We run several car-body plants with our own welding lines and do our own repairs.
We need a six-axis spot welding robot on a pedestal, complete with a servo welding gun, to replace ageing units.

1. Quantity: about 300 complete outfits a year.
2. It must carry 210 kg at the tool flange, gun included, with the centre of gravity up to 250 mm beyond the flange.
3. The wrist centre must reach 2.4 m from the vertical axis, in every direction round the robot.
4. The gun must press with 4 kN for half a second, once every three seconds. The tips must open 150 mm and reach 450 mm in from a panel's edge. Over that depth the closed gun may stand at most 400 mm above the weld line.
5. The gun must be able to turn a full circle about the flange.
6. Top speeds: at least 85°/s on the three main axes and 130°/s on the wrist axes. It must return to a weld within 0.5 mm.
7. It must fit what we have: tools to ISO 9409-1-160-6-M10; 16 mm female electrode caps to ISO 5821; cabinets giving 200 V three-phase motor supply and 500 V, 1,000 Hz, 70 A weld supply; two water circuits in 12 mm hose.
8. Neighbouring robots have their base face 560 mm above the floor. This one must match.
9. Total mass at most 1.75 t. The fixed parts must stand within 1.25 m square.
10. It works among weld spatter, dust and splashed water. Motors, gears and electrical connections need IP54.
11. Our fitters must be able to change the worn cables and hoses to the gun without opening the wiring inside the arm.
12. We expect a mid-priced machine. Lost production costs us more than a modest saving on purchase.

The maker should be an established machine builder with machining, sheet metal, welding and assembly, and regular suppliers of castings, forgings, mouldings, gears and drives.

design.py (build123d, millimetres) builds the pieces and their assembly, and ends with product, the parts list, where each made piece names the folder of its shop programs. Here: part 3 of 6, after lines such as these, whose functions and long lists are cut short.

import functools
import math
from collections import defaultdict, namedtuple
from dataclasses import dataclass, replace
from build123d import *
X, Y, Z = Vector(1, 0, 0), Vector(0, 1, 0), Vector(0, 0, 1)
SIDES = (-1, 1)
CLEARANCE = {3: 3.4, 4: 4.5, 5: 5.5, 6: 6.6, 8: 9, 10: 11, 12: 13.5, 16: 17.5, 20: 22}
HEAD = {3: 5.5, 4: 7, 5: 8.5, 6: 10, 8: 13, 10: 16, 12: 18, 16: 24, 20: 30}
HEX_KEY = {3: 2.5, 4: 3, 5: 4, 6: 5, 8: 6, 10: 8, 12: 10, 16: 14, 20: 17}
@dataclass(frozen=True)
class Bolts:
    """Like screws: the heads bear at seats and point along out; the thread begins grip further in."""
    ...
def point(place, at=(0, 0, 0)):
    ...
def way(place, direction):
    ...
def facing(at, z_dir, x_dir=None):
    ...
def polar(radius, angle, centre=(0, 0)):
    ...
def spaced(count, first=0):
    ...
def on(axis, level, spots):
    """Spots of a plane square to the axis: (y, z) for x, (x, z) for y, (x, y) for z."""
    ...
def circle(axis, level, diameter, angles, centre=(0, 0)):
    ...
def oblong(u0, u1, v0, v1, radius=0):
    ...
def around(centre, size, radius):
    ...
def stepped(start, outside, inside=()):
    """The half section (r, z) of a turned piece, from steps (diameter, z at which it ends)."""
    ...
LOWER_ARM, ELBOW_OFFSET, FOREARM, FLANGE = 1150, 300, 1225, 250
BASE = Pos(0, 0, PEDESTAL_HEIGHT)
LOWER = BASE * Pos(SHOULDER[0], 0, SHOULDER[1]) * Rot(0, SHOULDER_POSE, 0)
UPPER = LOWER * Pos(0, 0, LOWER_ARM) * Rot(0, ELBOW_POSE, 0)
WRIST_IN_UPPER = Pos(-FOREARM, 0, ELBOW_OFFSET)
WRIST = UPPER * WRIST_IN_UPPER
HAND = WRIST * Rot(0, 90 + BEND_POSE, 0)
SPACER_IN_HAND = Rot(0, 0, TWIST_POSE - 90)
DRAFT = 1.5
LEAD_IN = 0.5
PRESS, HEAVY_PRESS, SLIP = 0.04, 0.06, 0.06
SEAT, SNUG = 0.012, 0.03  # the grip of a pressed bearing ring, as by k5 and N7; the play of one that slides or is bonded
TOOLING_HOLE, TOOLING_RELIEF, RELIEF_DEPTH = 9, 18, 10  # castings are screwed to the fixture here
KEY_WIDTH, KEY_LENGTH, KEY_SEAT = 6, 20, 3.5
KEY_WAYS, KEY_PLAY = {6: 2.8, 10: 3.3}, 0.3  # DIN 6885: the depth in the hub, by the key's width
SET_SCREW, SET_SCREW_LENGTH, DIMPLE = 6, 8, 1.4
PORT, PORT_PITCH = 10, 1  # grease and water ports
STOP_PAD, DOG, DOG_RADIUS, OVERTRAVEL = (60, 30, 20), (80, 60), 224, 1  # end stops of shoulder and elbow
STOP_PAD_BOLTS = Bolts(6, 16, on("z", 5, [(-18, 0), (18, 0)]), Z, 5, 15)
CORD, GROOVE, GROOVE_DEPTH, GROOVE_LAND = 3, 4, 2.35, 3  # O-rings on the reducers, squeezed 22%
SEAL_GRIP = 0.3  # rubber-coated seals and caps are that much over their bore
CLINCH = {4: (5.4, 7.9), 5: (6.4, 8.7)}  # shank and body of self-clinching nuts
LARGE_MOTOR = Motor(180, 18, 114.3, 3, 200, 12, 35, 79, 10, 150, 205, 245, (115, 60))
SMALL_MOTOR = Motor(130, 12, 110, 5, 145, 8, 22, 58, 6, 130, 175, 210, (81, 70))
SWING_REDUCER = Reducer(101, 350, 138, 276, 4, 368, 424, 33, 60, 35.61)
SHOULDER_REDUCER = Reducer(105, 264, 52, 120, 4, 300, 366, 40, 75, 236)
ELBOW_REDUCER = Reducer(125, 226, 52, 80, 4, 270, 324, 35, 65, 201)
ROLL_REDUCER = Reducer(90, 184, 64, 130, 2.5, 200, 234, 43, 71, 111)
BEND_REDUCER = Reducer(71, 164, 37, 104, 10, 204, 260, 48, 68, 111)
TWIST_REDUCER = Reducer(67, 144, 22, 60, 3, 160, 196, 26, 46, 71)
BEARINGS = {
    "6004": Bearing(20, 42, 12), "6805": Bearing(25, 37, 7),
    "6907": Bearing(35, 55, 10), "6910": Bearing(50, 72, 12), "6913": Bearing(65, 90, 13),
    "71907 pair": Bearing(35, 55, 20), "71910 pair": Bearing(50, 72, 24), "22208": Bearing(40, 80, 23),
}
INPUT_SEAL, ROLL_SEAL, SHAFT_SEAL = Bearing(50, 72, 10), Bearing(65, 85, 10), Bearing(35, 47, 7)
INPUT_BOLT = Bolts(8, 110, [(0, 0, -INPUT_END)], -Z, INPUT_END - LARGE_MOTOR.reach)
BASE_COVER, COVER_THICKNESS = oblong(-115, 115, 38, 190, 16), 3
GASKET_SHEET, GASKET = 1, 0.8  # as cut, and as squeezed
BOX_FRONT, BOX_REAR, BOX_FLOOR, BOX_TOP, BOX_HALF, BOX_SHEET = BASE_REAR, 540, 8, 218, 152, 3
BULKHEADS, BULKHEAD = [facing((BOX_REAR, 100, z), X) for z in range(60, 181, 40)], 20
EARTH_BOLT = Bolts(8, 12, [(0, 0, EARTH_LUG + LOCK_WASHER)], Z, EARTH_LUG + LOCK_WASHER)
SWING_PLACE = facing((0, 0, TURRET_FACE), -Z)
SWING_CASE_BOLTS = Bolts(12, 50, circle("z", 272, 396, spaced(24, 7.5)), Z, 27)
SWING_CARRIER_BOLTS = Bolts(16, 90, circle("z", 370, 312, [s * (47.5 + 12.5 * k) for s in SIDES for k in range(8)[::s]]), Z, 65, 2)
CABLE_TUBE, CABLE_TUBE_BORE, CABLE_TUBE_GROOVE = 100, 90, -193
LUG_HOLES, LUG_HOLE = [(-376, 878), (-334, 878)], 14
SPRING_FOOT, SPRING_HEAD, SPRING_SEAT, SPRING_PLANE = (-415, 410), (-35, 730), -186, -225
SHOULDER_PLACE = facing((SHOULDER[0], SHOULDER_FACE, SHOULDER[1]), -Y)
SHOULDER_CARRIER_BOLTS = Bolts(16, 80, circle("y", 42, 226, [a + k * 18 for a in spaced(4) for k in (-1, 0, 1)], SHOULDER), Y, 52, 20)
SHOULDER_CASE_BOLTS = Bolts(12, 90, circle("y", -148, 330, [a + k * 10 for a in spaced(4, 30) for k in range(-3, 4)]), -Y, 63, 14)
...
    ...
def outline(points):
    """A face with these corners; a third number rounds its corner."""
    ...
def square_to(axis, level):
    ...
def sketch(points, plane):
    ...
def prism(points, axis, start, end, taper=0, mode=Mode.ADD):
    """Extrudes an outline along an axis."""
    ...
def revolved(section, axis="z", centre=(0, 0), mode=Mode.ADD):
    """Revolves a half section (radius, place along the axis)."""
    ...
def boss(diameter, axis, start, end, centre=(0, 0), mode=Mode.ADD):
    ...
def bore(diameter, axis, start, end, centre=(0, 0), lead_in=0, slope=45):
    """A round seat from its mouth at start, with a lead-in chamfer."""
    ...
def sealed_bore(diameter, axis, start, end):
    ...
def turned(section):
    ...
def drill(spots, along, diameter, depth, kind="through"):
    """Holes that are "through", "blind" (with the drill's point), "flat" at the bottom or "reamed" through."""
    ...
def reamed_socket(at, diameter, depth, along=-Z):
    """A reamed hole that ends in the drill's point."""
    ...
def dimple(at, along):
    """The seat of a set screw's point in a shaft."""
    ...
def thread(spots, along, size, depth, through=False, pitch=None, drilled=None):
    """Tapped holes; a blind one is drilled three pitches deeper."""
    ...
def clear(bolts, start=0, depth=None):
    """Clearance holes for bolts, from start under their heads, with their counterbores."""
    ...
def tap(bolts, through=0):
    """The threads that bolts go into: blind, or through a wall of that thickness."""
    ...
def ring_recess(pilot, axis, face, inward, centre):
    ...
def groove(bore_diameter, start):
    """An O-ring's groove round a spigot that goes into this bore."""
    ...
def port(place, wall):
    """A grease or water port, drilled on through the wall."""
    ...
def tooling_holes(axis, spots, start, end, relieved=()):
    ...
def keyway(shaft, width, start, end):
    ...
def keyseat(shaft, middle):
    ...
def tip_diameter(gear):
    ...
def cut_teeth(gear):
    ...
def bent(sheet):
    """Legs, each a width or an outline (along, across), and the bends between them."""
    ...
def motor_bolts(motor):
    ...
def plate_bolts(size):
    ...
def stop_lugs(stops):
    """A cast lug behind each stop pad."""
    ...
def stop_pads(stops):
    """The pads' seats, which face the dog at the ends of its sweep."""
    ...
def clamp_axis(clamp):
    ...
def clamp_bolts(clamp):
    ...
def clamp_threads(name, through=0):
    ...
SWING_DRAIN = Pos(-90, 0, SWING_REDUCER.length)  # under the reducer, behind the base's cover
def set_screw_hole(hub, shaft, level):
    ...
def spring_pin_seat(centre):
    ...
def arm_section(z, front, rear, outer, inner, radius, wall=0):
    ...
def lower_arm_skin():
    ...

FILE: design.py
@functools.cache
def lower_arm_room():
    with BuildPart() as room:
        loft([arm_section(*row, ARM_WALL) for row in ARM_ROWS[ARM_HOLLOW]])
        boss(2 * HUB_RADIUS, "y", HUB_OUTSIDE, HUB_FACE, mode=Mode.SUBTRACT)
        revolved([(0, -145), (48, -145), (26, SPRING_BOSS_BACK), (0, SPRING_BOSS_BACK)], "y", SPRING_HEAD, Mode.SUBTRACT)
        prism(GUARD_PAD, "y", -145, GUARD_PAD_FACE, taper=5, mode=Mode.SUBTRACT)
        for centre in ARM_WINDOWS:
            prism(around(centre, ARM_WINDOW, 30), "y", -100, WINDOW_FACE + 5)
    return room.part


@functools.cache
def lower_arm_head_room():
    with BuildPart() as room:
        revolved(HEAD_ROOM, "y", (0, LOWER_ARM))
        for angle in HEAD_POCKETS:
            revolved(HEAD_LOBE, "y", polar(-HEAD_LOBE_AT, angle, (0, LOWER_ARM)))
    return room.part


def window_places():
    return [facing(at, Y) for at in on("y", WINDOW_FACE, ARM_WINDOWS)]


def arm_ports():
    return [facing((x, y, z), -Y) for (x, z), y in zip(ARM_PORTS, (HUB_OUTSIDE, HEAD_OUTSIDE))]


@piece
def make_lower_arm():
    head = (0, LOWER_ARM)
    with BuildPart() as arm:
        add(lower_arm_skin())
        add([lower_arm_room(), lower_arm_head_room()], mode=Mode.SUBTRACT)
        revolved(HUB_ROOM, "y", mode=Mode.SUBTRACT)
        sealed_bore(SHOULDER_REDUCER.pilot, "y", HUB_FACE, HUB_FACE - 15)
        bore(2 * HEAD_RADIUS + 20, "y", -60, HEAD_FACE, head)
        bore(ELBOW_REDUCER.spigot, "y", HEAD_FACE, HEAD_FACE - 10, head, LEAD_IN)
        with BuildSketch(square_to("y", HEAD_POCKET_FLOOR)):
            with Locations(head), PolarLocations(HEAD_POCKET_RADIUS, len(HEAD_POCKETS), HEAD_POCKETS[0]):
                add(outline(HEAD_POCKET))
        extrude(amount=HEAD_POCKET_FLOOR - HEAD_OUTSIDE, mode=Mode.SUBTRACT)
        spring_pin_seat(SPRING_HEAD)
        prism(ARM_GATE, "y", HUB_OUTSIDE, HUB_FACE, mode=Mode.SUBTRACT)
        clear(SHOULDER_CASE_BOLTS)
        clear(ELBOW_CARRIER_BOLTS)
        tap(ARM_GUARD_BOLTS)
        for place in window_places():
            tap(WINDOW_BOLTS.moved(place))
        for place, wall in zip(arm_ports(), (26, 36)):
            port(place, wall)
    return arm.part


@piece
def make_arm_cover():
    with BuildPart() as cover:
        with BuildSketch():
            RectangleRounded(WINDOW_PAD[0] - 6, WINDOW_PAD[1] - 6, 21)
        extrude(amount=COVER_THICKNESS)
        clear(WINDOW_BOLTS)
    return cover.part


def eye_bolts(eye):
    return Bolts(6, 20, circle("z", EYE_WIDTH / 2 + EYE_CAP, eye[0] + 40, spaced(6, 30)), Z, EYE_CAP)


def eye_port(eye):
    return facing((0, eye[0] if eye is FOOT_EYE else -eye[0], EYE_NIPPLE), Y if eye is FOOT_EYE else -Y)


def eye_cap_section(eye):
    seat = BEARINGS["22208"]
    return stepped(seat.width / 2, [(seat.outside - 0.2, EYE_WIDTH / 2), (2 * eye[0] - 2, EYE_WIDTH / 2 + EYE_CAP)],
                   [(70, EYE_WIDTH / 2), (0, EYE_WIDTH / 2 + EYE_CAP)])


@piece
def make_spring_eye(eye):
    (radius, length), seat = eye, BEARINGS["22208"]
    with BuildPart() as part:
        with BuildSketch() as shape:
            Circle(radius)
            Rectangle(length, EYE_NECK, align=(Align.MIN, Align.CENTER))
            fillet([v for v in shape.vertices() if 0 < v.X < length - 1], 12)
        extrude(amount=EYE_WIDTH / 2, both=True)
        bore(seat.outside - SEAT, "z", EYE_WIDTH / 2, -seat.width / 2, lead_in=LEAD_IN)
        bore(EYE_THROAT, "z", 0, -EYE_WIDTH / 2)
        tap(eye_bolts(eye))
        port(eye_port(eye), radius - EYE_THROAT // 2 + 1)
        thread([(length, 0, 0)], -X, SPRING_STUD, SPRING_STUD_LENGTH + 5, drilled=SPRING_STUD_LENGTH + 10)
    return part.part


@piece
def make_eye_cap(eye):
    with BuildPart() as cap:
        turned(eye_cap_section(eye))
        clear(eye_bolts(eye))
    return cap.part


@piece
def make_spring_pin():
    with BuildPart() as pin:
        turned(SPRING_PIN_SECTION)
    return pin.part


@piece
def make_pin_retainer():
    with BuildPart() as retainer:
        turned(PIN_RETAINER)
    return retainer.part


# ---------------------------------------------------------------- Elbow and forearm

GEARBOX_AXIS = (0, ELBOW_OFFSET)
GEARBOX_PORTS = [facing((-165, -138, ELBOW_OFFSET + z), -Y) for z in (-50, 75)]
ELBOW_PORT = facing((0, ELBOW_BACK, 114), Y)
ROLL_PORT = facing((354, -FOREARM_OUTSIDE[1][0], 0), -Y)


@functools.cache
def elbow_housing_skin():
    front, rear = GEARBOX_FRONT - FOREARM, GEARBOX_REAR - FOREARM
    with BuildPart() as gearbox:
        rows = (GEARBOX_NOSE, front + 20), (GEARBOX, front + 80), (GEARBOX, rear - 12), (GEARBOX_BACK, rear)
        loft([sketch(section, Plane.YZ.offset(level)) for section, level in rows], ruled=True)
        revolved([(0, front), (GEARBOX_RIM, front), (GEARBOX_RIM, front + 30, 5), (120, front + 46), (0, front + 46)], "x")
    with BuildPart() as collar:
        revolved(ELBOW_COLLAR, "y")
        prism([(-60, COLLAR_END - 25), (0, COLLAR_END), (60, COLLAR_END - 25), (60, 200), (-60, 200)], "x", -200, 200, mode=Mode.SUBTRACT)
    with BuildPart() as cove:
        prism(NECK_COVE, "x", *COVE_ENDS)
        prism(ELBOW_BODY, "y", 0, COVE_TOE, taper=DRAFT, mode=Mode.INTERSECT)
        revolved(COVE_RUN_OUT, "y", mode=Mode.SUBTRACT)
    with BuildPart() as skin:
        for level, radius in ((ELBOW_BACK, 14), (ELBOW_FACE, 8)):
            prism(ELBOW_BODY, "y", 0, level, taper=DRAFT)
            fillet([edge for edge in skin.edges() if abs(edge.center().Y - level) < 0.1], radius)
        add([collar.part, cove.part])
        for pocket in ELBOW_POCKETS:
            prism(pocket, "y", ELBOW_BACK, 24, taper=3, mode=Mode.SUBTRACT)
        stop_lugs(ELBOW_STOPS)
        prism(ELBOW_PAD, "y", ELBOW_BACK, ELBOW_MOTOR_FACE, taper=10)
        add(Pos(0, 0, ELBOW_OFFSET) * gearbox.part)
        for side in SIDES:
            prism(ELBOW_LUG, "y", 0, side * 10, taper=3)
    return skin.part


@functools.cache
def gearbox_room():
    with BuildPart() as room:
        revolved(stepped(GEARBOX_FRONT - 5, [(GEARBOX_MOUTH - 5, GEARBOX_WALL)]), "x")
        revolved(GEARBOX_ROOM, "x")
        for name, place in WRIST_MOTOR_PLACES.items():
            front = min(WHEEL_AT[name], GEARBOX_REAR - SMALL_MOTOR.reach) - 8
            revolved([(0, front), (GEARBOX_LOBE / 2, front, 8), (GEARBOX_LOBE / 2, GEARBOX_WALL), (0, GEARBOX_WALL)], "x", tuple(point(place))[1:])
    return room.part.moved(WRIST_IN_UPPER)


@piece
def make_elbow_housing():
    front, rear = GEARBOX_FRONT - FOREARM, GEARBOX_REAR - FOREARM
    with BuildPart() as housing:
        add(elbow_housing_skin())
        add(gearbox_room(), mode=Mode.SUBTRACT)
        revolved(ELBOW_ROOM, "y", mode=Mode.SUBTRACT)
        bore(COLLAR_BORE, "y", ELBOW_COLLAR[0][1], ELBOW_FACE)
        sealed_bore(ELBOW_REDUCER.pilot, "y", ELBOW_FACE, ELBOW_FACE + 15)
        bore(LARGE_MOTOR.pilot, "y", ELBOW_MOTOR_FACE, ELBOW_MOTOR_FACE - 5, lead_in=LEAD_IN)
        bore(INPUT_SEAL.outside, "y", ELBOW_MOTOR_FACE - 5, 0, lead_in=LEAD_IN)
        bore(GEARBOX_MOUTH + SLIP, "x", front, front + 10, GEARBOX_AXIS)
        ring_recess(GEARBOX_MOUTH, "x", front, 1, GEARBOX_AXIS)
        bore(BEARINGS["6004"].outside + SNUG, "x", GEARBOX_WALL - FOREARM, STACK_FLOOR - FOREARM, GEARBOX_AXIS, LEAD_IN)
        for place in WRIST_MOTOR_PLACES.values():
            centre = tuple(point(WRIST_IN_UPPER * place))[1:]
            bore(SMALL_MOTOR.pilot, "x", rear, rear - 6, centre)
            ring_recess(SMALL_MOTOR.pilot, "x", rear, -1, centre)
            bore(tip_diameter(WRIST_PINION) + 6, "x", rear, rear - 21, centre)
            tap(motor_bolts(SMALL_MOTOR).moved(WRIST_IN_UPPER * place))
        tap(ELBOW_CASE_BOLTS)
        tap(motor_bolts(LARGE_MOTOR).moved(ELBOW_MOTOR_PLACE))
        tap(FOREARM_BOLTS.moved(WRIST_IN_UPPER))
        tap(ELBOW_BRACKET_BOLTS)
        tap(REAR_BRACKET_BOLTS)
        tap(EARTH_BOLT.moved(EARTH_STUDS["elbow"]))
        tap(CLIP_BOLT.moved(MOTOR_CLIP_PLACE))
        for side in SIDES:
            for bolts in drum_bolts(side, DRUM_SCREWS[1:]):
                tap(bolts.moved(WRIST_IN_UPPER))
        for place in stop_pads(ELBOW_STOPS):
            tap(STOP_PAD_BOLTS.moved(place))
        for place in GEARBOX_PORTS:
            port(place, 24)
        port(ELBOW_PORT, 34)
        drill(on("y", 10, [ELBOW_LUG_HOLE]), -Y, LUG_HOLE, 20)
        tooling_holes("x", GEARBOX_TOOLING, front, rear, relieved=[front, rear])
    return housing.part


WHEEL_TIP = tip_diameter(WRIST_WHEEL)
WHEEL_SECTIONS = {  # each wheel's hub is a k5 seat for its bearing, whose outer ring is bonded in the wheel before it
    "Roll": stepped(-60, [(65, -47), (72, 0), (WHEEL_TIP, 16)], [(50 + SLIP, 2), (64, 4), (72 + SNUG, 16)]),
    "Bend": stepped(-22, [(50, -10), (56, 0), (WHEEL_TIP, 16)], [(35 + SLIP, 4), (48, 6), (55 + SNUG, 16)]),
    "Twist": stepped(-20, [(35, -10), (40, 0), (WHEEL_TIP, 16), (30, 22), (24, 23)], [(20 + SLIP, 23)]),
}
NESTED_BEARINGS = {"Bend": ("6910", "Roll", 4), "Twist": ("6907", "Bend", 6)}  # the size, the wheel that houses it and its level there
WHEEL_SET_SCREWS = {"Roll": (72, -20), "Bend": (56, -5), "Twist": (40, -5)}  # the hub's diameter and the screw's level


@piece
def make_wheel(name):
    shaft, (hub, level) = SHAFTS[name][0], WHEEL_SET_SCREWS[name]
    with BuildPart() as wheel:
        turned(WHEEL_SECTIONS[name])
        cut_teeth(WRIST_WHEEL)
        keyway(shaft, KEY_WIDTH, -60, 40)
        set_screw_hole(hub, shaft, level)
    return wheel.part


def pinion_section(name):
    end = PINION_END - WHEEL_AT[name]
    return stepped(WRIST_PINION.start, [(tip_diameter(WRIST_PINION), WRIST_PINION.end), (40, end)], [(SMALL_MOTOR.shaft, end)])


@piece
def make_pinion(name):
    end = PINION_END - WHEEL_AT[name]
    with BuildPart() as pinion:
        turned(pinion_section(name))
        cut_teeth(WRIST_PINION)
        keyway(SMALL_MOTOR.shaft, SMALL_MOTOR.key, WRIST_PINION.start, end)
        set_screw_hole(40, SMALL_MOTOR.shaft, end - 8)
    return pinion.part


def shaft_end(diameter):
    """The lead-in that finds a hub or a seal's lip."""
    return [(diameter / 2 - 0.45, 0), (diameter / 2, 3)]


@piece
def make_drive_shaft(name):
    outside, inside, start, end = SHAFTS[name]
    with BuildPart() as shaft:
        revolved([(inside / 2, 0), *shaft_end(outside), *((r, end - start - z) for r, z in shaft_end(outside)[::-1]), (inside / 2, end - start)])
        dimple((-outside / 2, 0, WHEEL_AT[name] + WHEEL_SET_SCREWS[name][1] - start), X)
        for middle in SHAFT_KEYS[name]:
            keyseat(outside, middle - start)
    return shaft.part


@functools.cache
def forearm_skin():
    with BuildPart() as skin:
        prism(around((DRUM_CLAMP_AT, -58), (84, 54), 4), "z", 0, 60, taper=2)
        split(bisect_by=Plane(DRUM_CLAMP_PLACE), keep=Keep.BOTTOM)
        revolved(FOREARM_OUTSIDE, "x")
    return skin.part


@piece
def make_forearm():
    with BuildPart() as forearm:
        add(forearm_skin())
        revolved(FOREARM_ROOM, "x", mode=Mode.SUBTRACT)
        sealed_bore(ROLL_REDUCER.pilot, "x", FOREARM_FRONT, FOREARM_FRONT + 15)
        bore(BEARINGS["6913"].outside - SEAT, "x", FOREARM_SPIGOT, ROLL_BEARING_AT, lead_in=LEAD_IN)
        bore(ROLL_SEAL.outside, "x", ROLL_WALL[0], ROLL_WALL[0] + ROLL_SEAL.width + 1, lead_in=1)
        port(ROLL_PORT, 22)
        tap(ROLL_CASE_BOLTS)
        clear(FOREARM_BOLTS)
        tap(ROLL_RETAINER_BOLTS.moved(ALONG_FOREARM))
        clamp_threads("drum")
    return forearm.part


@piece
def make_roll_bearing_retainer():
    with BuildPart() as retainer:
        turned(ROLL_RETAINER)
        clear(ROLL_RETAINER_BOLTS)
    return retainer.part


# ---------------------------------------------------------------- Wrist

ALONG_FOREARM = facing((0, 0, 0), X)
CHEEK_AXES = [facing((0, 0, -k * CHEEK_CENTRES), Y) for k in range(3)]
BEND_COVER_PLACE = facing((0, 0, 0), -Y)
BEND_PORTS = [Pos(0, y, 165) for y in (0, -45)]
NECK_PORT = facing((170, -WRIST_NECK[1][0], 0), -Y)  # the outlet of the roll and bend reducers and the mitre gears
TWIST_PORT, FLANGE_PORT = facing((0, -105, -148), -Y), facing((0, 0, -242), -Z)  # inlet and outlet of the twist reducer


@functools.cache
def wrist_base_skin():
    with BuildPart() as skin:
        revolved(WRIST_HEAD, "y")
        revolved(WRIST_NECK, "x")
    return skin.part


@functools.cache
def wrist_base_room():
    with BuildPart() as room:
        boss(WRIST_ROOM - 1, "y", BEND_FACE - 5, WRIST_ROOM_FAR)
        boss(WRIST_ROOM, "x", WRIST_ROOM_FRONT, ROLL_FACE + 5)
    return room.part


@piece
def make_wrist_base():
    with BuildPart() as base:
        add(wrist_base_skin())
        add(wrist_base_room(), mode=Mode.SUBTRACT)
        bore(ROLL_REDUCER.spigot, "x", ROLL_FACE, NECK_FLANGE_AT, lead_in=LEAD_IN)
        bore(NECK_SEAT, "x", NECK_FLANGE_AT, NECK_SEAT_FROM, lead_in=LEAD_IN)
        bore(BEND_REDUCER.spigot, "y", BEND_FACE, BEND_FACE + 11, lead_in=LEAD_IN)
        bore(BEARINGS["71907 pair"].outside + SNUG, "y", 0, SMALL_PAIR_END)
        bore(WRIST_THROAT, "y", 0, WRIST_FAR)
        bore(WRIST_RELIEF, "y", WRIST_FAR, TRUNNION_NOSE - 1)
        bore(BEARINGS["6910"].outside - SEAT, "y", WRIST_FAR, TRUNNION_NOSE, lead_in=1)
        clear(ROLL_CARRIER_BOLTS)
        port(NECK_PORT, 13)
        tap(NECK_CARTRIDGE_BOLTS.moved(ALONG_FOREARM))
        tap(BEND_CARRIER_BOLTS)
        tap(ROLL_BRACKET_BOLTS.moved(ROLL_BRACKET_PLACE))
    return base.part


@piece
def make_neck_cartridge():
    with BuildPart() as cartridge:
        turned(NECK_CARTRIDGE)
        clear(NECK_CARTRIDGE_BOLTS)
    return cartridge.part


@functools.cache
def rocking_housing_skin():
    near, far = FORK_GAP
    lean = 170 * math.tan(math.radians(1.2))
    with BuildPart() as gap:
        prism(FORK_MOUTH, "y", near - 10, far + 10)
        prism([(-170, near - lean), (0, near), (170, near - lean), (170, far + lean), (0, far), (-170, far + lean)], "z", -200, 160, mode=Mode.INTERSECT)
    with BuildPart() as skin:
        loft([sketch([(-half, y0 + 2.5, radius), (0, y0), (half, y0 + 2.5, radius), (half, y1, 98), (-half, y1, 98)], Plane.XY.offset(z))
              for z, half, y0, y1, radius in HAND_ROWS])
        boss(2 * RING_RADIUS, "y", RING_FACE, near + 5)
        prism(CHEEK, "y", far - 5, CHEEK_FACE)
        add(gap.part, mode=Mode.SUBTRACT)
    return skin.part


@functools.cache
def rocking_housing_room():
    with BuildPart() as room:
        prism(HAND_ROOM, "y", RING_FACE, CHEEK_FACE)
        boss(2 * HAND_ROOM_RADIUS, "z", TWIST_SEAT - 5, 0, mode=Mode.INTERSECT)
    return room.part


@piece
def make_rocking_housing():
    low = -2 * CHEEK_CENTRES
    with BuildPart() as housing:
        add(rocking_housing_skin())
        add(rocking_housing_room(), mode=Mode.SUBTRACT)
        bore(BEND_REDUCER.pilot, "y", RING_FACE, FORK_GAP[0] + 1, lead_in=LEAD_IN)
        prism(CHEEK_POCKET, "y", CHEEK_FLOOR, CHEEK_FACE, mode=Mode.SUBTRACT)
        sealed_bore(TRUNNION_SEAT, "y", CHEEK_FLOOR, FORK_GAP[1] - 1)
        bore(CARTRIDGE_SEAT, "y", CHEEK_FLOOR, 14, (0, low), LEAD_IN)
        drill([(0, CHEEK_FLOOR, -CHEEK_CENTRES)], -Y, IDLER_SEAT, CHEEK_FLOOR - FORK_GAP[1], "reamed")
        sealed_bore(TWIST_REDUCER.pilot, "z", TWIST_SEAT, TWIST_SEAT + 22)
        tap(BEND_CASE_BOLTS)
        tap(TWIST_CASE_BOLTS)
        tap(CHEEK_BOLTS)
        port(TWIST_PORT, 31)
        tap(HAND_BRACKET_BOLTS)
        for place in CHEEK_AXES[::2]:
            tap(CHEEK_SLEEVE_BOLTS.moved(place))
        tooling_holes("y", HAND_TOOLING, RING_FACE, FORK_GAP[0], relieved=[RING_FACE])
    return housing.part


@piece
def make_bend_cover():
    with BuildPart() as cover:
        turned(BEND_COVER)
        clear(BEND_CASE_BOLTS.seen_from(BEND_COVER_PLACE), depth=5)
        for place in BEND_PORTS:
            port(place, 12)
    return cover.part


@piece
def make_trunnion():
    with BuildPart() as trunnion:
        turned(TRUNNION)
        groove(TRUNNION_SEAT, TRUNNION_GROOVE)
        clear(CHEEK_SLEEVE_BOLTS)
    return trunnion.part


@piece
def make_cheek_cartridge():
    with BuildPart() as cartridge:
        turned(CHEEK_CARTRIDGE)
        clear(CHEEK_SLEEVE_BOLTS)
    return cartridge.part


CHEEK_GEAR_SECTION = stepped(24, [(20, COLLAR_BACK), (24, CHEEK_BEARING_AT - 1), (25, CHEEK_FLANGE), (28, CHEEK_GEAR.start),
                                  (tip_diameter(CHEEK_GEAR), CHEEK_GEAR.end)])
IDLER_SECTION = stepped(CHEEK_GEAR.start, [(tip_diameter(CHEEK_GEAR), CHEEK_GEAR.end)], [(36, IDLER_BEARING_AT), (42 + SNUG, CHEEK_GEAR.end)])
MITRE_KEY = SHAFT_KEYS["Twist"][0]
CHEEK_PORTS = [facing((0, CHEEK_OUTSIDE, z), Y) for z in (30, -90)]


@piece
def make_cheek_gear():
    with BuildPart() as gear:
        turned(CHEEK_GEAR_SECTION)
        cut_teeth(CHEEK_GEAR)
        keyseat(20, MITRE_KEY)
        thread([(0, 0, CHEEK_GEAR_SECTION[0][1])], Z, END_BOLT.size, END_BOLT.length)
    return gear.part


@piece
def make_clamp_collar():
    with BuildPart() as collar:
        turned(CLAMP_COLLAR)
        keyway(SHAFTS["Twist"][0], KEY_WIDTH, 0, COLLAR_BACK)
    return collar.part


@piece
def make_idler_gear():
    with BuildPart() as gear:
        turned(IDLER_SECTION)
        cut_teeth(CHEEK_GEAR)
    return gear.part


@piece
def make_idler_pin():
    with BuildPart() as pin:
        turned(IDLER_PIN)
        thread([(0, 0, IDLER_PIN[-2][1])], -Z, END_BOLT.size, END_BOLT.length)
    return pin.part


@piece
def make_cheek_cover():
    with BuildPart() as cover:
        prism(CHEEK, "y", CHEEK_FACE + GASKET, CHEEK_FACE + GASKET + CHEEK_COVER)
        clear(CHEEK_BOLTS)
        clear(HAND_BRACKET_BOLTS)
        for place in CHEEK_PORTS:
            port(place, CHEEK_COVER)
    return cover.part


@piece
def make_cheek_gasket():
    with BuildPart() as gasket:
        prism(CHEEK, "y", CHEEK_FACE, CHEEK_FACE + GASKET_SHEET)
        prism(CHEEK_POCKET, "y", CHEEK_FACE, CHEEK_FACE + GASKET_SHEET, mode=Mode.SUBTRACT)
        clear(CHEEK_BOLTS)
        clear(HAND_BRACKET_BOLTS)
    return gasket.part

@piece
def make_tool_flange():
    with BuildPart() as flange:
        turned(TOOL_FLANGE)
        clear(TWIST_CARRIER_BOLTS)
        port(FLANGE_PORT, 7)
        tap(TOOL_BOLTS, FLANGE + TWIST_FACE)
        drill([DOWEL_AT], Z, DOWEL, FLANGE + TWIST_FACE, "reamed")
    return flange.part


@piece
def make_spacer_flange():
    with BuildPart() as flange:
        turned(SPACER_TOP)
        clear(TOOL_BOLTS)
        drill([DOWEL_AT], -Z, DOWEL / 2, TOOL_BOLTS.grip)  # to vent, and to knock the dowel out
        prism(SPACER_SLOT, "z", -FLANGE, SPACER_SLOT_FLOOR, mode=Mode.SUBTRACT)
    return flange.part


def web_flanks():
    """The two free edges of a web, anticlockwise and run on past its ends."""
    def beyond(corner, end):
        return tuple(at + (at - start) / 4 for start, at in zip(corner, end))

    return [[beyond(corner, first), corner, beyond(corner, second)] for first, corner, second in (SPACER_WEB[1:4], [*SPACER_WEB[4:], SPACER_WEB[0]])]


@piece
def make_spacer_web():
    with BuildPart() as web:
        prism(SPACER_WEB, "y", -WEB_THICKNESS / 2, WEB_THICKNESS / 2)
        for first, corner, second in web_flanks():
            with BuildLine(Plane.XZ, mode=Mode.PRIVATE) as edge:
                FilletPolyline(first, corner[:2], second, radius=corner[2])
            flank = edge.wire()
            with BuildSketch(Plane(flank @ 0, Y, flank % 0)) as corners:
                Rectangle(WEB_THICKNESS + 2, 2 * WEB_ROUND)
                RectangleRounded(WEB_THICKNESS, 4 * WEB_ROUND, WEB_ROUND, align=(Align.CENTER, Align.MIN), mode=Mode.SUBTRACT)
            sweep(corners.sketch, flank, mode=Mode.SUBTRACT)
    return web.part


@piece
def make_spacer_foot():
    with BuildPart() as foot:
        prism(SPACER_FOOT, "z", GUN_TOP, SPACER_FOOT_TOP)
        fillet(foot.edges().group_by(Axis.Z)[-1], FOOT_ROUND)
        clear(GUN_BOLTS)
        drill(on("z", GUN_TOP, SPACER_DOWELS), Z, DOWEL, SPACER_FOOT_TOP - GUN_TOP, "reamed")
        tooling_holes("z", SPACER_TOOLING, GUN_TOP, SPACER_FOOT_TOP, relieved=[GUN_TOP])
        clamp_threads("spacer", SPACER_FOOT_TOP - GUN_TOP)
    return foot.part


# ---------------------------------------------------------------- Gun


def across_gun(centre, side=-1):
    return facing((centre[0], 0, centre[1]), Y * side, X * -side)


def gun_dowels(spots, turned_round=True):
    """Where dowels cross the joints of both sides; the far cheek is the near one turned round."""
    return [facing((-side * x if turned_round else x, side * GUN_INSIDE, z), Y * side) for side in SIDES for x, z in spots]


def dowel_sockets(places):
    for place in places:
        reamed_socket(point(place), GUN_DOWEL, GUN_DOWEL_DEPTH + 1, -way(place, Z))


@piece
def make_bracket_top():
    with BuildPart() as top:
        prism(oblong(-BRACKET_HALF, BRACKET_HALF, -GUN_INSIDE, GUN_INSIDE), "z", GUN_TOP - BRACKET_TOP, GUN_TOP)
        tap(GUN_BOLTS.moved(SPACER_IN_HAND), BRACKET_TOP)
        for bolts in TOP_BOLTS:
            tap(bolts)
        drill([point(SPACER_IN_HAND, at) for at in on("z", GUN_TOP, SPACER_DOWELS)], -Z, DOWEL, BRACKET_TOP, "reamed")
        dowel_sockets(gun_dowels(TOP_DOWELS))
    return top.part


@piece
def make_bracket_cheek():
    with BuildPart() as cheek:
        prism(oblong(-BRACKET_HALF, BRACKET_HALF, BRACKET_SPLIT, GUN_TOP), "y", -GUN_OUTSIDE, -GUN_INSIDE)
        clear(TOP_BOLTS[0])
        clear(CHEEK_BRIDGE_BOLTS[0])
        drill(on("y", -GUN_OUTSIDE, CHEEK_HOLES), Y, CLEARANCE[6], GUN_OUTSIDE - GUN_INSIDE)
        drill(on("y", -GUN_OUTSIDE, [TOP_DOWELS[0], CHEEK_DOWELS[0]]), Y, GUN_DOWEL, GUN_OUTSIDE - GUN_INSIDE, "reamed")
        for slot in CHEEK_SLOTS:
            prism(slot, "y", -GUN_OUTSIDE, -GUN_INSIDE, mode=Mode.SUBTRACT)
    return cheek.part


@piece
def make_bracket_bridge():
    with BuildPart() as bridge:
        prism(BRIDGE, "x", -BRACKET_HALF, BRACKET_HALF)
        for upper, lower in zip(CHEEK_BRIDGE_BOLTS, PLATE_BRIDGE_BOLTS):
            tap(upper)
            tap(lower, 21)
        dowel_sockets(gun_dowels(CHEEK_DOWELS) + gun_dowels(PLATE_DOWELS, False))
    return bridge.part


@piece
def make_side_plate():
    thickness = GUN_OUTSIDE - GUN_INSIDE
    with BuildPart() as plate:
        prism(SIDE_PLATE, "y", -GUN_OUTSIDE, -GUN_INSIDE)
        prism(SIDE_WINDOW, "y", -GUN_OUTSIDE, -GUN_INSIDE, mode=Mode.SUBTRACT)
        for centre, diameter in ((TRUNNION_AT, GUN_TRUNNION), (PIVOT_AT, PIVOT)):
            bore(diameter, "y", -GUN_OUTSIDE, -GUN_INSIDE, centre)
            tap(KEEPER_BOLTS.moved(across_gun(centre)), thickness)
        bore(SIGHT_HOLE, "y", -GUN_OUTSIDE, -GUN_INSIDE, SIGHT_AT)
        drill(circle("y", -GUN_OUTSIDE, SIGHT_CIRCLE, spaced(6, 30), SIGHT_AT), Y, TOOLING_HOLE, thickness, "tooling")
        drill(on("y", -GUN_OUTSIDE, SPARE_HOLES), Y, CLEARANCE[8], thickness)
        thread(on("x", min(x for x, *_ in SIDE_PLATE), NOSE_HOLES), X, 6, 12)
        for bolts in (PLATE_BRIDGE_BOLTS, TIE_BOLTS, TRANSFORMER_BOLTS):
            clear(bolts[0])
        drill(on("y", -GUN_OUTSIDE, FIXED_SPOTS), Y, FIXED_SLEEVE, thickness, "reamed")
        drill(on("y", -GUN_OUTSIDE, PLATE_DOWELS[:1]), Y, GUN_DOWEL, thickness, "reamed")
        prism(PLATE_SLOT, "y", -GUN_OUTSIDE, -GUN_INSIDE, mode=Mode.SUBTRACT)
        tap(plate_bolts(NAME_PLATE).moved(NAME_PLATE_PLACE))
        tap(clamp_bolts(SMALL_CLAMP).moved(CLAMPS["gun"][-1]).seen_from(FAR_SIDE))
    return plate.part


@piece
def make_name_plate(size):
    with BuildPart() as plate:
        with BuildSketch():
            RectangleRounded(*size, 3)
        extrude(amount=plate_bolts(size).grip)
        clear(plate_bolts(size))
    return plate.part


@piece
def make_gun_tie():
    with BuildPart() as tie:
        prism(TIE, "y", -GUN_INSIDE, GUN_INSIDE)
        for bolts in TIE_BOLTS:
            tap(bolts)
    return tie.part


def water_ports(mouth, level):
    """Supply on the near side and return on the far side, on the electrode arm."""
    return [facing((mouth + SOCKET_DEPTH - reach, side * ELECTRODE / 2, level), Y * side) for side, reach in zip(SIDES, (WATER_IN, WATER_OUT))]


def clip_places(holder, side):
    return [facing((x, side * HOLDER_HALF, z), Y * side, Vector(on("y", 0, [polar(1, angle)])[0])) for (x, z), angle in HOSE_CLIPS[holder]]


def slit_level(level, up):
    """The height at which the slitting saw's arbor runs."""
    return level + up * (SLIT_SAW / 2 + ELECTRODE / 2 - 3)


def holder_groove(mouth, level):
    return around((mouth + HOLDER_GROOVE_AT, level), HOLDER_GROOVE, HOLDER_GROOVE[1] / 2)


def electrode_clamp(holder, mouth, level, pinch, up):
    prism(holder_groove(mouth, level), "y", -HOLDER_HALF, HOLDER_GROOVE_DEPTH - HOLDER_HALF, mode=Mode.SUBTRACT)
    bore(ELECTRODE_SEAT, "x", mouth, mouth + SOCKET_DEPTH, (0, level), LEAD_IN)
    prism(around((mouth, slit_level(level, up)), (2 * SLIT_LENGTH + SLIT_SAW, SLIT_SAW), SLIT_SAW / 2), "y", -SLIT / 2, SLIT / 2, mode=Mode.SUBTRACT)
    clear(pinch)
    tap(pinch, HOLDER_HALF - SLIT / 2)
    for side, place in zip(SIDES, water_ports(mouth, level)):
        drill([point(place, (0, 0, HOLDER_HALF - ELECTRODE / 2))], Y * -side, 16, 12)
        for clip in clip_places(holder, side):
            tap(CLIP_BOLT.moved(clip))


@piece
def make_moving_holder():
    with BuildPart() as holder:
        prism(MOVING_HOLDER, "y", -HOLDER_HALF, HOLDER_HALF)
        prism(CLEVIS, "x", CLEVIS_FLOOR, HOLDER_BACK, mode=Mode.SUBTRACT)
        bore(PIVOT_SEAT, "y", -HOLDER_HALF, HOLDER_HALF, PIVOT_AT)
        drill(on("y", -HOLDER_HALF, [ROD_PIN_AT]), Y, ROD_PIN, 2 * HOLDER_HALF, "reamed")
        electrode_clamp("moving", UPPER_MOUTH, UPPER_AXIS, UPPER_PINCH, 1)
        tap(SHUNT_HOLDER_BOLTS)
    return holder.part


@piece
def make_fixed_holder():
    with BuildPart() as holder:
        prism(FIXED_HOLDER, "y", -HOLDER_HALF, HOLDER_HALF)
        electrode_clamp("fixed", LOWER_MOUTH, LOWER_AXIS, LOWER_PINCH, -1)
        drill(on("y", -HOLDER_HALF, FIXED_SPOTS), Y, FIXED_SLEEVE, 2 * HOLDER_HALF, "reamed")
        tap(HEEL_BOLTS)
    return holder.part


@piece
def make_insulating_block():
    with BuildPart() as block:
        prism(INSULATOR, "y", -GUN_INSIDE, -HOLDER_HALF)
        drill(on("y", -GUN_INSIDE, FIXED_SPOTS), Y, FIXED_SLEEVE, GUN_INSIDE - HOLDER_HALF, "reamed")
    return block.part


SLEEVE_SECTION = stepped(8, [(FIXED_SLEEVE - SNUG, GUN_OUTSIDE), (SLEEVE_WASHER.outside + 3, GUN_OUTSIDE + SLEEVE_COLLAR)],
                         [(12.5, GUN_OUTSIDE + SLEEVE_COLLAR)])


@piece
def make_insulating_sleeve():
    with BuildPart() as sleeve:
        turned(SLEEVE_SECTION)
    return sleeve.part


@piece
def make_pivot_pin():
    with BuildPart() as pin:
        turned(PIVOT_SECTION)
        prism(PIN_FLAT, "z", PIN_LEDGE, GUN_OUTSIDE + PIN_HEAD, mode=Mode.SUBTRACT)
        port(PIVOT_PORT, GUN_OUTSIDE + PIN_HEAD + 2)
        drill([(0, PIVOT / 2, 0)], -Y, 3, PIVOT / 2 - 3)  # lets the grease out between the bushes
    return pin.part


@piece
def make_pin_keeper():
    with BuildPart() as keeper:
        prism(KEEPER, "z", GUN_OUTSIDE, GUN_OUTSIDE + PIN_HEAD)
        prism(KEEPER_REBATE, "z", GUN_OUTSIDE, PIN_LEDGE + 0.05, mode=Mode.SUBTRACT)
        clear(KEEPER_BOLTS)
    return keeper.part


@piece
def make_pivot_bush():
    with BuildPart() as bush:
        turned(PIVOT_BUSH)
    return bush.part


@piece
def make_actuator_pin():
    with BuildPart() as pin:
        turned(GUN_TRUNNION_SECTION)
        prism(PIN_FLAT, "z", PIN_LEDGE, GUN_OUTSIDE + PIN_HEAD, mode=Mode.SUBTRACT)
    return pin.part


@piece
def make_rod_pin():
    with BuildPart() as pin:
        turned(ROD_PIN_SECTION)
        tap(ROD_PIN_BOLT)
    return pin.part


@piece
def make_rod_pin_cap():
    with BuildPart() as cap:
        turned(ROD_PIN_CAP)
    return cap.part


@piece
def make_rod_bush():
    with BuildPart() as bush:
        turned(ROD_BUSH)
    return bush.part


def bent_tube(outside, inside, start, level, end, radius):
    """A tube that runs forward from start at this level, and bends toward the tips."""
    with BuildLine(Plane.XZ) as path:
        FilletPolyline((start, level), (TIP[0], level), (TIP[0], end), radius=radius)
    with BuildSketch(Plane((start, 0, level), z_dir=X)) as section:
        Circle(outside / 2)
        Circle(inside / 2, mode=Mode.SUBTRACT)
    sweep(section.sketch, path.wire())


@piece
def make_upper_electrode_arm():
    with BuildPart() as arm:
        bent_tube(*UPPER_ELECTRODE)
        radius, floor = UPPER_SOCKET[1]
        revolved([(0, UPPER_END), *UPPER_SOCKET, (0, floor + 0.6 * radius)], centre=(TIP[0], 0), mode=Mode.SUBTRACT)
        for place in water_ports(UPPER_MOUTH, UPPER_AXIS):
            thread([point(place)], -way(place, Z), PORT, 15, True, PORT_PITCH)
    return arm.part


LOWER_ELECTRODE_PLACE = facing((LOWER_MOUTH + SOCKET_DEPTH, 0, LOWER_AXIS), -X, Z)
SHANK_AT_SCREW = BENT_SHANK_SEAT - TAPER * SHANK_SCREW


@piece
def make_lower_electrode_arm():
    with BuildPart() as arm:
        turned(LOWER_ELECTRODE)
        set_screw_hole(ELECTRODE - 4, SHANK_AT_SCREW, LOWER_LENGTH - SHANK_SCREW)
        for place in water_ports(LOWER_MOUTH, LOWER_AXIS):
            place = LOWER_ELECTRODE_PLACE.inverse() * place
            thread([point(place)], -way(place, Z), PORT, 15, True, PORT_PITCH)
    return arm.part


@piece
def make_straight_shank():
    with BuildPart() as shank:
        turned(SHANK)
    return shank.part


@piece
def make_bent_shank():
    with BuildPart() as shank:
        bent_tube(*BENT_SHANK)
        for profile, axis, centre in ((BENT_SHANK_NOSE, "z", (TIP[0], 0)), (BENT_SHANK_TAIL, "x", (0, LOWER_AXIS))):
            revolved([*profile, (SHANK_TUBE, profile[-1][1]), (SHANK_TUBE, profile[0][1])], axis, centre, Mode.SUBTRACT)
        dimple((LOWER_END + SHANK_SCREW, 0, LOWER_AXIS - SHANK_AT_SCREW / 2), Z)
    return shank.part


@piece
def make_electrode_cap():
    with BuildPart() as cap:
        turned(CAP_SECTION)
    return cap.part


@piece
def make_water_plug():
    with BuildPart() as plug:
        turned(WATER_PLUG)
        drill([(0, 0, TUBE_SEAT)], -Z, WATER_TUBE - 2, 8, "blind")
        drill([(-ELECTRODE_BORE / 2, 0, WATER_IN)], X, 5, ELECTRODE_BORE / 2, "blind")
    return plug.part


@piece
def make_upper_bus_bar():
    with BuildPart() as bar:
        prism(UPPER_BUS, "x", TERMINAL_FACE - BUS, TERMINAL_FACE)
        clear(UPPER_TERMINAL_BOLTS)
        clear(SHUNT_BUS_BOLTS)
    return bar.part


@piece
def make_lower_bus_bar():
    with BuildPart() as bar:
        bent(LOWER_BUS)
        clear(LOWER_TERMINAL_BOLTS)
        clear(HEEL_BOLTS)
    return bar.part


def manifold_ports(side):
    """Front, side and rear port of the supply (near) or return (far) gallery."""
    front, rear, half, _, _ = MANIFOLD
    y, z = side * GALLERY[0], GALLERY[1]
    return [facing((front, y, z), -X), facing(((front + rear) / 2, side * half, z), Y * side, -X), facing((rear, y, z), X, Vector(0, 1, 0.6 * min(side, 0)))]


@piece
def make_manifold():
    front, rear, half, bottom, top = MANIFOLD
    with BuildPart() as manifold:
        prism(oblong(front, rear, -half, half), "z", bottom, top)
        clear(MANIFOLD_BOLTS)
        for side in SIDES:
            drill([(front, side * GALLERY[0], GALLERY[1])], X, 8, rear - front)
            drill([point(manifold_ports(side)[1])], Y * -side, 7, half - GALLERY[0], "blind")
            for place in manifold_ports(side):
                port(place, 14)
    return manifold.part


# ---------------------------------------------------------------- Cable guides


def clamp_section(clamp, flank, toward):
    """The outline of a clamp's half, from one flank; its half bore lies toward -1 or 1."""
    radius, axis = clamp.bore / 2, clamp_axis(clamp)
    side = [(radius, axis + toward * radius, radius), (radius, axis), (flank[0][0], axis), *flank]
    return side + [(-y, *rest) for y, *rest in side[::-1]]


def clamp_foot_section(clamp):
    return clamp_section(clamp, [(clamp.width / 2, 0, 3)], -1)


def clamp_cap_section(clamp):
    shoulder = clamp_bolts(clamp).grip
    return clamp_section(clamp, [(clamp.width / 2, shoulder, 2), (clamp.bore / 2, shoulder), (clamp.bore / 4, 2 * clamp_axis(clamp), clamp.bore / 3)], 1)


@piece
def make_clamp_foot(clamp):
    with BuildPart() as foot:
        prism(clamp_foot_section(clamp), "x", -clamp.length / 2, clamp.length / 2)
        clear(clamp_bolts(clamp), clamp_bolts(clamp).grip - clamp_axis(clamp))
    return foot.part


@piece
def make_clamp_cap(clamp):
    with BuildPart() as cap:
        prism(clamp_cap_section(clamp), "x", -clamp.length / 2, clamp.length / 2)
        clear(clamp_bolts(clamp), depth=clamp_bolts(clamp).grip - clamp_axis(clamp))
    return cap.part


HOSE_GUIDE_SECTION = [(x, HOSE_GUIDE_HALF - y, *radius) for x, y, *radius in clamp_foot_section(HOSE_GUIDE)]


@piece
def make_hose_guide():
    radius, half = HOSE_GUIDE.bore / 2, HOSE_GUIDE.length / 2
    mouth = [(radius, half, BELL_MOUTH), (radius + BELL_MOUTH, half), (radius + BELL_MOUTH, half + 1), (0, half + 1)]
    with BuildPart() as guide:
        prism(HOSE_GUIDE_SECTION, "z", -half, half)
        revolved([*mouth, *((r, -z, *rest) for r, z, *rest in mouth[::-1])], mode=Mode.SUBTRACT)
        clear(HOSE_GUIDE_BOLTS, depth=HOSE_GUIDE_HALF)
    return guide.part


@piece
def make_turret_guard():
    with BuildPart() as guard:
        bent(TURRET_GUARD)
        drill([GUARD_EYE_AT], Y, GUARD_EYE, TURRET_GUARD.thickness)
        clear(TURRET_GUARD_BOLTS)
        clamp_threads("shoulder", TURRET_GUARD.thickness)
    return guard.part


@piece
def make_turret_bracket():
    with BuildPart() as bracket:
        bent(TURRET_BRACKET)
        clear(TURRET_BRACKET_BOLTS)
        clamp_threads("turret", TURRET_BRACKET.thickness)
    return bracket.part


@piece
def make_base_bracket():
    with BuildPart() as bracket:
        bent(BASE_BRACKET)
        clear(BASE_BRACKET_BOLTS)
        clamp_threads("swing foot", BASE_BRACKET.thickness)
    return bracket.part


@piece
def make_column_bracket():
    with BuildPart() as bracket:
        bent(COLUMN_BRACKET)
        clear(COLUMN_BRACKET_BOLTS)
        clamp_threads("swing head", COLUMN_BRACKET.thickness)
    return bracket.part


@piece
def make_guard_post():
    with BuildPart() as post:
        revolved(oblong(POST / 2 - POST_WALL, POST / 2, 0, POST_LENGTH))
    return post.part


@piece
def make_arm_guard():
    with BuildPart() as guard:
        bent(ARM_GUARD)
        clear(ARM_GUARD_BOLTS)
        for name in ("arm foot", "arm head"):
            clamp_threads(name, GUARD_THICKNESS)
        tap(EARTH_BOLT.moved(EARTH_STUDS["arm"]), GUARD_THICKNESS)
    return guard.part


@piece
def make_elbow_bracket():
    with BuildPart() as bracket:
        bent(ELBOW_BRACKET)
        clear(ELBOW_BRACKET_BOLTS)
        clear(FORK_BRACKET_BOLTS[0])
        clamp_threads("elbow", ELBOW_BRACKET.thickness)
    return bracket.part


@piece
def make_fork_bracket():
    with BuildPart() as bracket:
        bent(FORK_BRACKET)
        for bolts in FORK_BRACKET_BOLTS:
            tap(bolts, FORK_BRACKET.thickness)
        clamp_threads("wrist fork", FORK_BRACKET.thickness)
    return bracket.part


@piece
def make_rear_bracket():
    thickness = JUNCTION_FACE - JUNCTION_BACK
    with BuildPart() as bracket:
        prism(REAR_BRACKET, "y", JUNCTION_BACK, JUNCTION_FACE)
        prism(SOCKET_WINDOW, "y", JUNCTION_BACK, JUNCTION_FACE, mode=Mode.SUBTRACT)
        drill([point(place) for place in UNIONS], -Y, BULKHEAD + 0.5, thickness)
        for bolts in (REAR_BRACKET_BOLTS, FORK_BRACKET_BOLTS[1], JUNCTION_BOLTS):
            clear(bolts)
        clamp_threads("side", thickness)
    return bracket.part

@piece
def make_junction_box():
    with BuildPart() as box:
        prism(JUNCTION, "x", *JUNCTION_ENDS)
        prism(JUNCTION_ROOM, "x", *JUNCTION_ENDS, mode=Mode.SUBTRACT)
        prism(PRIMARY_CUTOUT, "y", JUNCTION_BACK - SOCKET_WALL, JUNCTION_BACK, mode=Mode.SUBTRACT)
        tap(PRIMARY_BOLTS.moved(PRIMARY_PLACE), SOCKET_WALL)
        drill([point(place) for _, place in GUN_SOCKETS.values()], -Y, BULKHEAD + 0.5, SOCKET_WALL)
        for size, place in GLANDS.values():
            thread([point(place)], Y, size, JUNCTION_WALL, True, GLAND_PITCH)
        for name in ("junction", "pack"):
            tap(EARTH_BOLT.moved(EARTH_STUDS[name]), JUNCTION_WALL)
        tap(JUNCTION_BOLTS)
        for bolts in JUNCTION_COVER_BOLTS:
            tap(bolts)
    return box.part


@piece
def make_junction_cover():
    with BuildPart() as cover:
        prism(JUNCTION, "x", JUNCTION_ENDS[1] + GASKET, JUNCTION_ENDS[1] + GASKET + COVER_THICKNESS)
        clear(JUNCTION_COVER_BOLTS[1])
    return cover.part


@piece
def make_junction_gasket():
    with BuildPart() as gasket:
        prism(JUNCTION, "x", JUNCTION_ENDS[1], JUNCTION_ENDS[1] + GASKET_SHEET)
        prism(JUNCTION_ROOM, "x", JUNCTION_ENDS[1], JUNCTION_ENDS[1] + GASKET_SHEET, mode=Mode.SUBTRACT)
        clear(JUNCTION_COVER_BOLTS[1])
    return gasket.part


@piece
def make_roll_bracket():
    with BuildPart() as bracket:
        bent(ROLL_BRACKET)
        clear(ROLL_BRACKET_BOLTS)
        for name in ("lip", "roll"):
            clamp_threads(name, ROLL_BRACKET.thickness)
        tap(EARTH_BOLT.moved(EARTH_STUDS["wrist"]), ROLL_BRACKET.thickness)
    return bracket.part


@piece
def make_hand_bracket():
    with BuildPart() as bracket:
        bent(HAND_BRACKET)
        clear(HAND_BRACKET_BOLTS)
        tap(HOSE_GUIDE_BOLTS.moved(HOSE_GUIDE_PLACE), HAND_BRACKET.thickness)
    return bracket.part


def drum_bolts(side, levels=DRUM_SCREWS, sheets=1):
    outward, grip = [Vector(0, side * u, v) for u, v in (polar(1, angle) for angle in DRUM_SCREW_ANGLES)], sheets * DRUM_SHEET
    return [Bolts(6, grip + 6, [out * (GEARBOX_RIM + grip) + X * level for level in levels], out, grip) for out in outward]


def drum_sector(start, end, first, last, inner=GEARBOX_RIM, sheet=DRUM_SHEET, mode=Mode.ADD):
    section = sketch(oblong(start, end, inner, inner + sheet), Plane.XY.rotated((first, 0, 0)))
    revolve(section, Axis.X, last - first, mode=mode)


@piece
def make_drum_visor():
    with BuildPart() as visor:
        drum_sector(*DRUM_VISOR, GEARBOX_RIM + DRUM_SHEET)
        for bolts in drum_bolts(1, DRUM_SCREWS[:1], 2):
            clear(bolts, depth=DRUM_SHEET + 1)
    return visor.part


@piece
def make_drum_strap():
    with BuildPart() as strap:
        drum_sector(*DRUM_STRAP, GEARBOX_RIM + DRUM_SHEET)
        for bolts in drum_bolts(-1, DRUM_SCREWS[:1], 2)[1:]:
            clear(bolts, depth=DRUM_SHEET + 1)
    return strap.part


@piece
def make_zero_mark(size):
    with BuildPart() as mark:
        for (length, sweep), mode in ((size, Mode.ADD), (MARK_TICK, Mode.SUBTRACT)):
            drum_sector(0, length, -sweep / 2, sweep / 2, MARK_SEAT, MARK_SHEET, mode)
    return mark.part


@piece
def make_drum_half(side):
    middle = 90 - 90 * side
    with BuildPart() as shell:
        drum_sector(DRUM_FRONT, DRUM_REAR, middle - 90 + DRUM_GAP / 2, middle + 90 - DRUM_GAP / 2)
        if side > 0:
            drum_sector(*DRUM_WINDOW, mode=Mode.SUBTRACT)
        drum_sector(GEARBOX_FRONT - 2, DRUM_REAR, *DRUM_NOTCH, mode=Mode.SUBTRACT)
        for bolts in drum_bolts(side):
            clear(bolts, depth=DRUM_SHEET + 1)
    return shell.part


@piece
def make_drum_mouth():
    with BuildPart() as mouth:
        turned(DRUM_MOUTH)
        for side in SIDES:
            for bolts in drum_bolts(side, DRUM_SCREWS[:1]):
                tap(bolts.seen_from(ALONG_FOREARM), 7)
    return mouth.part


# ---------------------------------------------------------------- Bought parts


def hexagon(across_flats):
    return [polar(across_flats / math.sqrt(3), angle) for angle in spaced(6)]


@piece
def make_screw(size, length):
    tip, head = min(0.6, 0.12 * size), HEAD[size] / 2
    with BuildPart() as screw:
        revolved([(0, -length), (size / 2 - tip, -length), (size / 2, tip - length), (size / 2, 0), (head, 0), (head, 0.9 * size), (head - 0.09 * size, size), (0, size)])
        prism(hexagon(HEX_KEY[size]), "z", 0.45 * size, size, mode=Mode.SUBTRACT)
    return screw.part


@piece
def make_set_screw():
    with BuildPart() as screw:
        turned(stepped(-SET_SCREW_LENGTH, [(SET_SCREW, 0)]))
        prism(hexagon(3), "z", -3, 0, mode=Mode.SUBTRACT)
    return screw.part


@piece
def make_ring(inside, outside, start, end):
    with BuildPart() as ring:
        revolved(oblong(inside / 2, outside / 2, start, end))
    return ring.part


@piece
def make_nut(size, height):
    flat, corner, chamfer = HEAD[size] / 2, 0.6 * HEAD[size], 0.08 * HEAD[size]
    with BuildPart() as nut:
        prism(hexagon(2 * flat), "z", 0, height)
        revolved([(size / 2, 0), (flat, 0), (corner, chamfer), (corner, height - chamfer), (flat, height), (size / 2, height)], mode=Mode.INTERSECT)
    return nut.part


@piece
def make_clinch_nut(size):
    shank, body = CLINCH[size]
    with BuildPart() as nut:
        revolved(stepped(-0.9, [(shank, 0), (body, 2)], [(size, 2)]))
    return nut.part


@piece
def make_o_ring(inside, cord):
    with BuildPart() as ring:
        Torus((inside + cord) / 2, cord / 2)
    return ring.part


def make_spigot_ring(seat):
    return make_o_ring(seat - 5, CORD)  # as it lies stretched in its groove


@piece
def make_hood_foam():
    with BuildPart() as foam:
        prism(oblong(BOX_FRONT + 1, BOX_REAR, BOX_FLOOR, BOX_TOP - BOX_SHEET - 1), "y", -BOX_FOAM / 2, BOX_FOAM / 2)
    return foam.part


@piece
def make_key():
    with BuildPart() as key:
        prism(around((0, 0), (KEY_WIDTH, KEY_LENGTH), KEY_WIDTH / 2), "x", -KEY_SEAT, KEY_WIDTH - KEY_SEAT)
    return key.part


@piece
def make_bearing_ring(name, outer):
    # The row of balls or rollers is drawn as a collar of the inner ring
    size = BEARINGS[name]
    depth, play = (size.outside - size.bore) / 2, 0.03 * outer
    seat, track = size.outside / 2 if outer else (size.bore - SEAT) / 2, size.bore / 2 + 0.35 * depth + play
    first, second, crest = 0.2 * size.width - play, 0.8 * size.width + play, track + 0.4 * depth
    with BuildPart() as ring:
        revolved([(seat, 0), (track, 0), (track, first), (crest, first, 0.3 * depth), (crest, second, 0.3 * depth), (track, second),
                  (track, size.width), (seat, size.width)])
    return ring.part


def make_seal(size):
    return make_ring(size.bore - SEAL_GRIP, size.outside + SEAL_GRIP, 0, size.width)


@piece
def make_lock_nut():
    with BuildPart() as nut:
        turned(stepped(0, [(57, 1), (LOCK_NUT.outside, LOCK_NUT.width)]))
        thread([(0, 0, 0)], Z, LOCK_NUT.bore, LOCK_NUT.width, True, LOCK_NUT_PITCH)
        with Locations((0, 0, LOCK_NUT.width)), PolarLocations(LOCK_NUT.outside / 2, 4):
            Box(5, 6, 8, mode=Mode.SUBTRACT)
    return nut.part


@piece
def make_grease_plug():
    with BuildPart() as plug:
        turned(stepped(-6, [(PORT, 0), (16, 4)]))
        prism(hexagon(5), "z", -1, 4, mode=Mode.SUBTRACT)
    return plug.part


@piece
def make_taper_plug():
    with BuildPart() as plug:
        turned(stepped(-8, [(PORT, 0)]))
        prism(hexagon(5), "z", -4, 0, mode=Mode.SUBTRACT)
    return plug.part


@piece
def make_grease_nipple():
    with BuildPart() as nipple:
        revolved([(1, -5.5), (PORT / 2, -5.5), (PORT / 2, 3), (2.4, 4.5), (2.4, 6.5), (3.25, 8), (2, 10.5), (1, 10.5)])
        prism(hexagon(11), "z", 0, 3)
        bore(2, "z", 0, 3)
    return nipple.part


@piece
def make_stop_pad():
    with BuildPart() as pad:
        prism(around((0, 0), STOP_PAD[:2], 3), "z", 0, STOP_PAD[2])
        clear(STOP_PAD_BOLTS)
    return pad.part


def motor_sockets(motor):
    """The mouths of the power and encoder sockets, which look away from the shaft."""
    return [(motor.sockets[0], side * 22, motor.sockets[1]) for side in SIDES]


@piece
def make_motor_stator(motor):
    octagon = [(*polar((motor.flange / 2 - 2) / math.cos(math.pi / 8), angle), 12) for angle in spaced(8, 22.5)]
    with BuildPart() as stator:
        prism(around((0, 0), (motor.flange, motor.flange), 14), "z", 0, motor.plate)
        turned(stepped(-motor.spigot, [(motor.pilot, 1)]))
        prism(octagon, "z", motor.plate, motor.stack)
        for x, y, z in motor_sockets(motor):
            half = 20 if motor.flange == LARGE_MOTOR.flange else 16
            prism(oblong(motor.flange / 2 - 6, x + half, y - half, y + half, 4), "z", z - 30, z)
        bore(0.55 * motor.flange + 1, "z", motor.plate + 5, motor.stack - 5)
        bore(motor.shaft + 0.1, "z", -motor.spigot, motor.stack)
        clear(motor_bolts(motor))
    return stator.part


@piece
def make_motor_rotor(motor):
    with BuildPart() as rotor:
        turned(stepped(-motor.reach, [(motor.shaft, motor.plate + 5.1), (0.55 * motor.flange, motor.stack - 5.1), (motor.shaft, motor.stack + 20),
                                      (0.6 * motor.flange, motor.stack + 26), (motor.shaft, motor.brake), (10, motor.brake + 20)]))
        prism(oblong(0, motor.shaft / 2 + KEY_WAYS[motor.key] - KEY_PLAY, -motor.key / 2, motor.key / 2), "z", 3 - motor.reach, -14)
        thread([(0, 0, -motor.reach)], Z, INPUT_BOLT.size, 16)
    return rotor.part


@piece
def make_motor_brake(motor):
    with BuildPart() as brake:
        revolved([(motor.shaft / 2 + 1, motor.stack), (motor.flange / 2 - 3, motor.stack), (motor.flange / 2 - 3, motor.brake, 8), (motor.shaft / 2 + 1, motor.brake)])
        bore(0.6 * motor.flange + 2, "z", motor.stack + 19.8, motor.stack + 26.2)
    return brake.part


@piece
def make_motor_encoder(motor):
    with BuildPart() as encoder:
        revolved([(0, motor.brake), (0.34 * motor.flange, motor.brake), (0.32 * motor.flange, motor.length, 8), (0, motor.length)])
        bore(11, "z", motor.brake, motor.brake + 22)
    return encoder.part


REDUCERS = {  # size, its place, the case's bolts and the carrier's, all in one frame
    "Swing": (SWING_REDUCER, SWING_PLACE, SWING_CASE_BOLTS, SWING_CARRIER_BOLTS),
    "Shoulder": (SHOULDER_REDUCER, SHOULDER_PLACE, SHOULDER_CASE_BOLTS.moved(BASE.inverse() * LOWER), SHOULDER_CARRIER_BOLTS),
    "Elbow": (ELBOW_REDUCER, ELBOW_PLACE, ELBOW_CASE_BOLTS, ELBOW_CARRIER_BOLTS.moved(UPPER.inverse() * LOWER)),
    "Roll": (ROLL_REDUCER, ROLL_PLACE, ROLL_CASE_BOLTS, ROLL_CARRIER_BOLTS),
    "Bend": (BEND_REDUCER, BEND_PLACE, BEND_CASE_BOLTS.moved(WRIST.inverse() * HAND), BEND_CARRIER_BOLTS),
    "Twist": (TWIST_REDUCER, TWIST_PLACE, TWIST_CASE_BOLTS, TWIST_CARRIER_BOLTS.moved(SPACER_IN_HAND)),
}
CASE_NOSE, SEAL_END, RACE = 6, 14, (18, 32)  # from the output face; the main bearing is drawn as one collar
FACE_RINGS = {"Swing": 280, "Shoulder": 125, "Elbow": 85, "Roll": 135, "Bend": 152, "Twist": 65}  # bores of the O-rings
CASE_WALLS = {"Shoulder": 114, "Bend": 77.5}  # where the case is the output, an end wall closes it


@piece
def make_reducer_case(name):
    size, place, bolts, _ = REDUCERS[name]
    size = size._replace(pilot=size.pilot - SLIP)
    end = size.length if name == "Twist" else CASE_WALLS.get(name, size.length - CASE_NOSE)
    tail = [(size.pilot, size.flange_to + 14), (size.pilot - 14, end)] if end > size.flange_to + 22 else [(size.pilot, end)]
    back = [(size.carrier + 0.1, 41), (46, 45), (BEARINGS["71907 pair"].outside + SNUG, end)] if name == "Twist" else [(size.carrier + 0.1, end)]
    if name in CASE_WALLS:
        back = [(size.carrier + 0.1, size.length + 1), (24, end)]
    if name == "Swing":  # it stands upright, and has a lip seal at its lower end too
        back = [(size.carrier + 0.1, end - SEAL_END + CASE_NOSE), (size.carrier + 10, end)]
    with BuildPart() as case:
        turned(stepped(CASE_NOSE, [(size.pilot, size.flange_from), (size.flange, size.flange_to), *tail],
                       [(size.carrier + 10, SEAL_END), (size.carrier + 0.1, RACE[0] - 0.05), (size.carrier + 8.1, RACE[1] + 0.05), *back]))
        groove(size.pilot, size.flange_to + GROOVE_LAND)
        if name == "Shoulder":
            tap(bolts.seen_from(place), size.flange_to - size.flange_from)
        else:
            clear(bolts.seen_from(place), bolts.grip - size.flange_to + size.flange_from)
        if name == "Bend":
            drill([(x, y, end) for x, y, _ in BEND_CARRIER_BOLTS.seen_from(place).seats], -Z, 21, end - size.length)
    return case.part


@piece
def make_reducer_carrier(name):
    size, place, _, bolts = REDUCERS[name]
    end = 40 if name == "Twist" else size.length
    inside = {"Swing": [(size.hollow, 90), (CABLE_TUBE, end)],
              "Bend": [(BEARINGS["71910 pair"].outside + SNUG, LARGE_PAIR_END + BEND_FACE), (NECK_BORE, 34), (size.hollow, end)],
              "Roll": [(size.hollow, 69.95), (size.hollow + 16.1, 82.05), (size.hollow, end)]}
    with BuildPart() as carrier:
        turned(stepped(-size.spigot_height, [(size.spigot - SLIP, 0), (size.carrier, RACE[0]), (size.carrier + 8, RACE[1]), (size.carrier, end)],
                       inside.get(name, [(size.hollow, end)])))
        revolved(around(((FACE_RINGS[name] + CORD) / 2, GROOVE_DEPTH / 2), (GROOVE, GROOVE_DEPTH), 0), mode=Mode.SUBTRACT)
        (clear if name == "Bend" else tap)(bolts.seen_from(place))
        if name == "Swing":
            sealed_bore(CABLE_TUBE, "z", inside[name][0][1], end)
            port(SWING_DRAIN, end + size.spigot_height)
    return carrier.part


def make_reducer_seal(name):
    carrier = REDUCERS[name][0].carrier
    return make_ring(carrier, carrier + 10, CASE_NOSE + 1, SEAL_END)
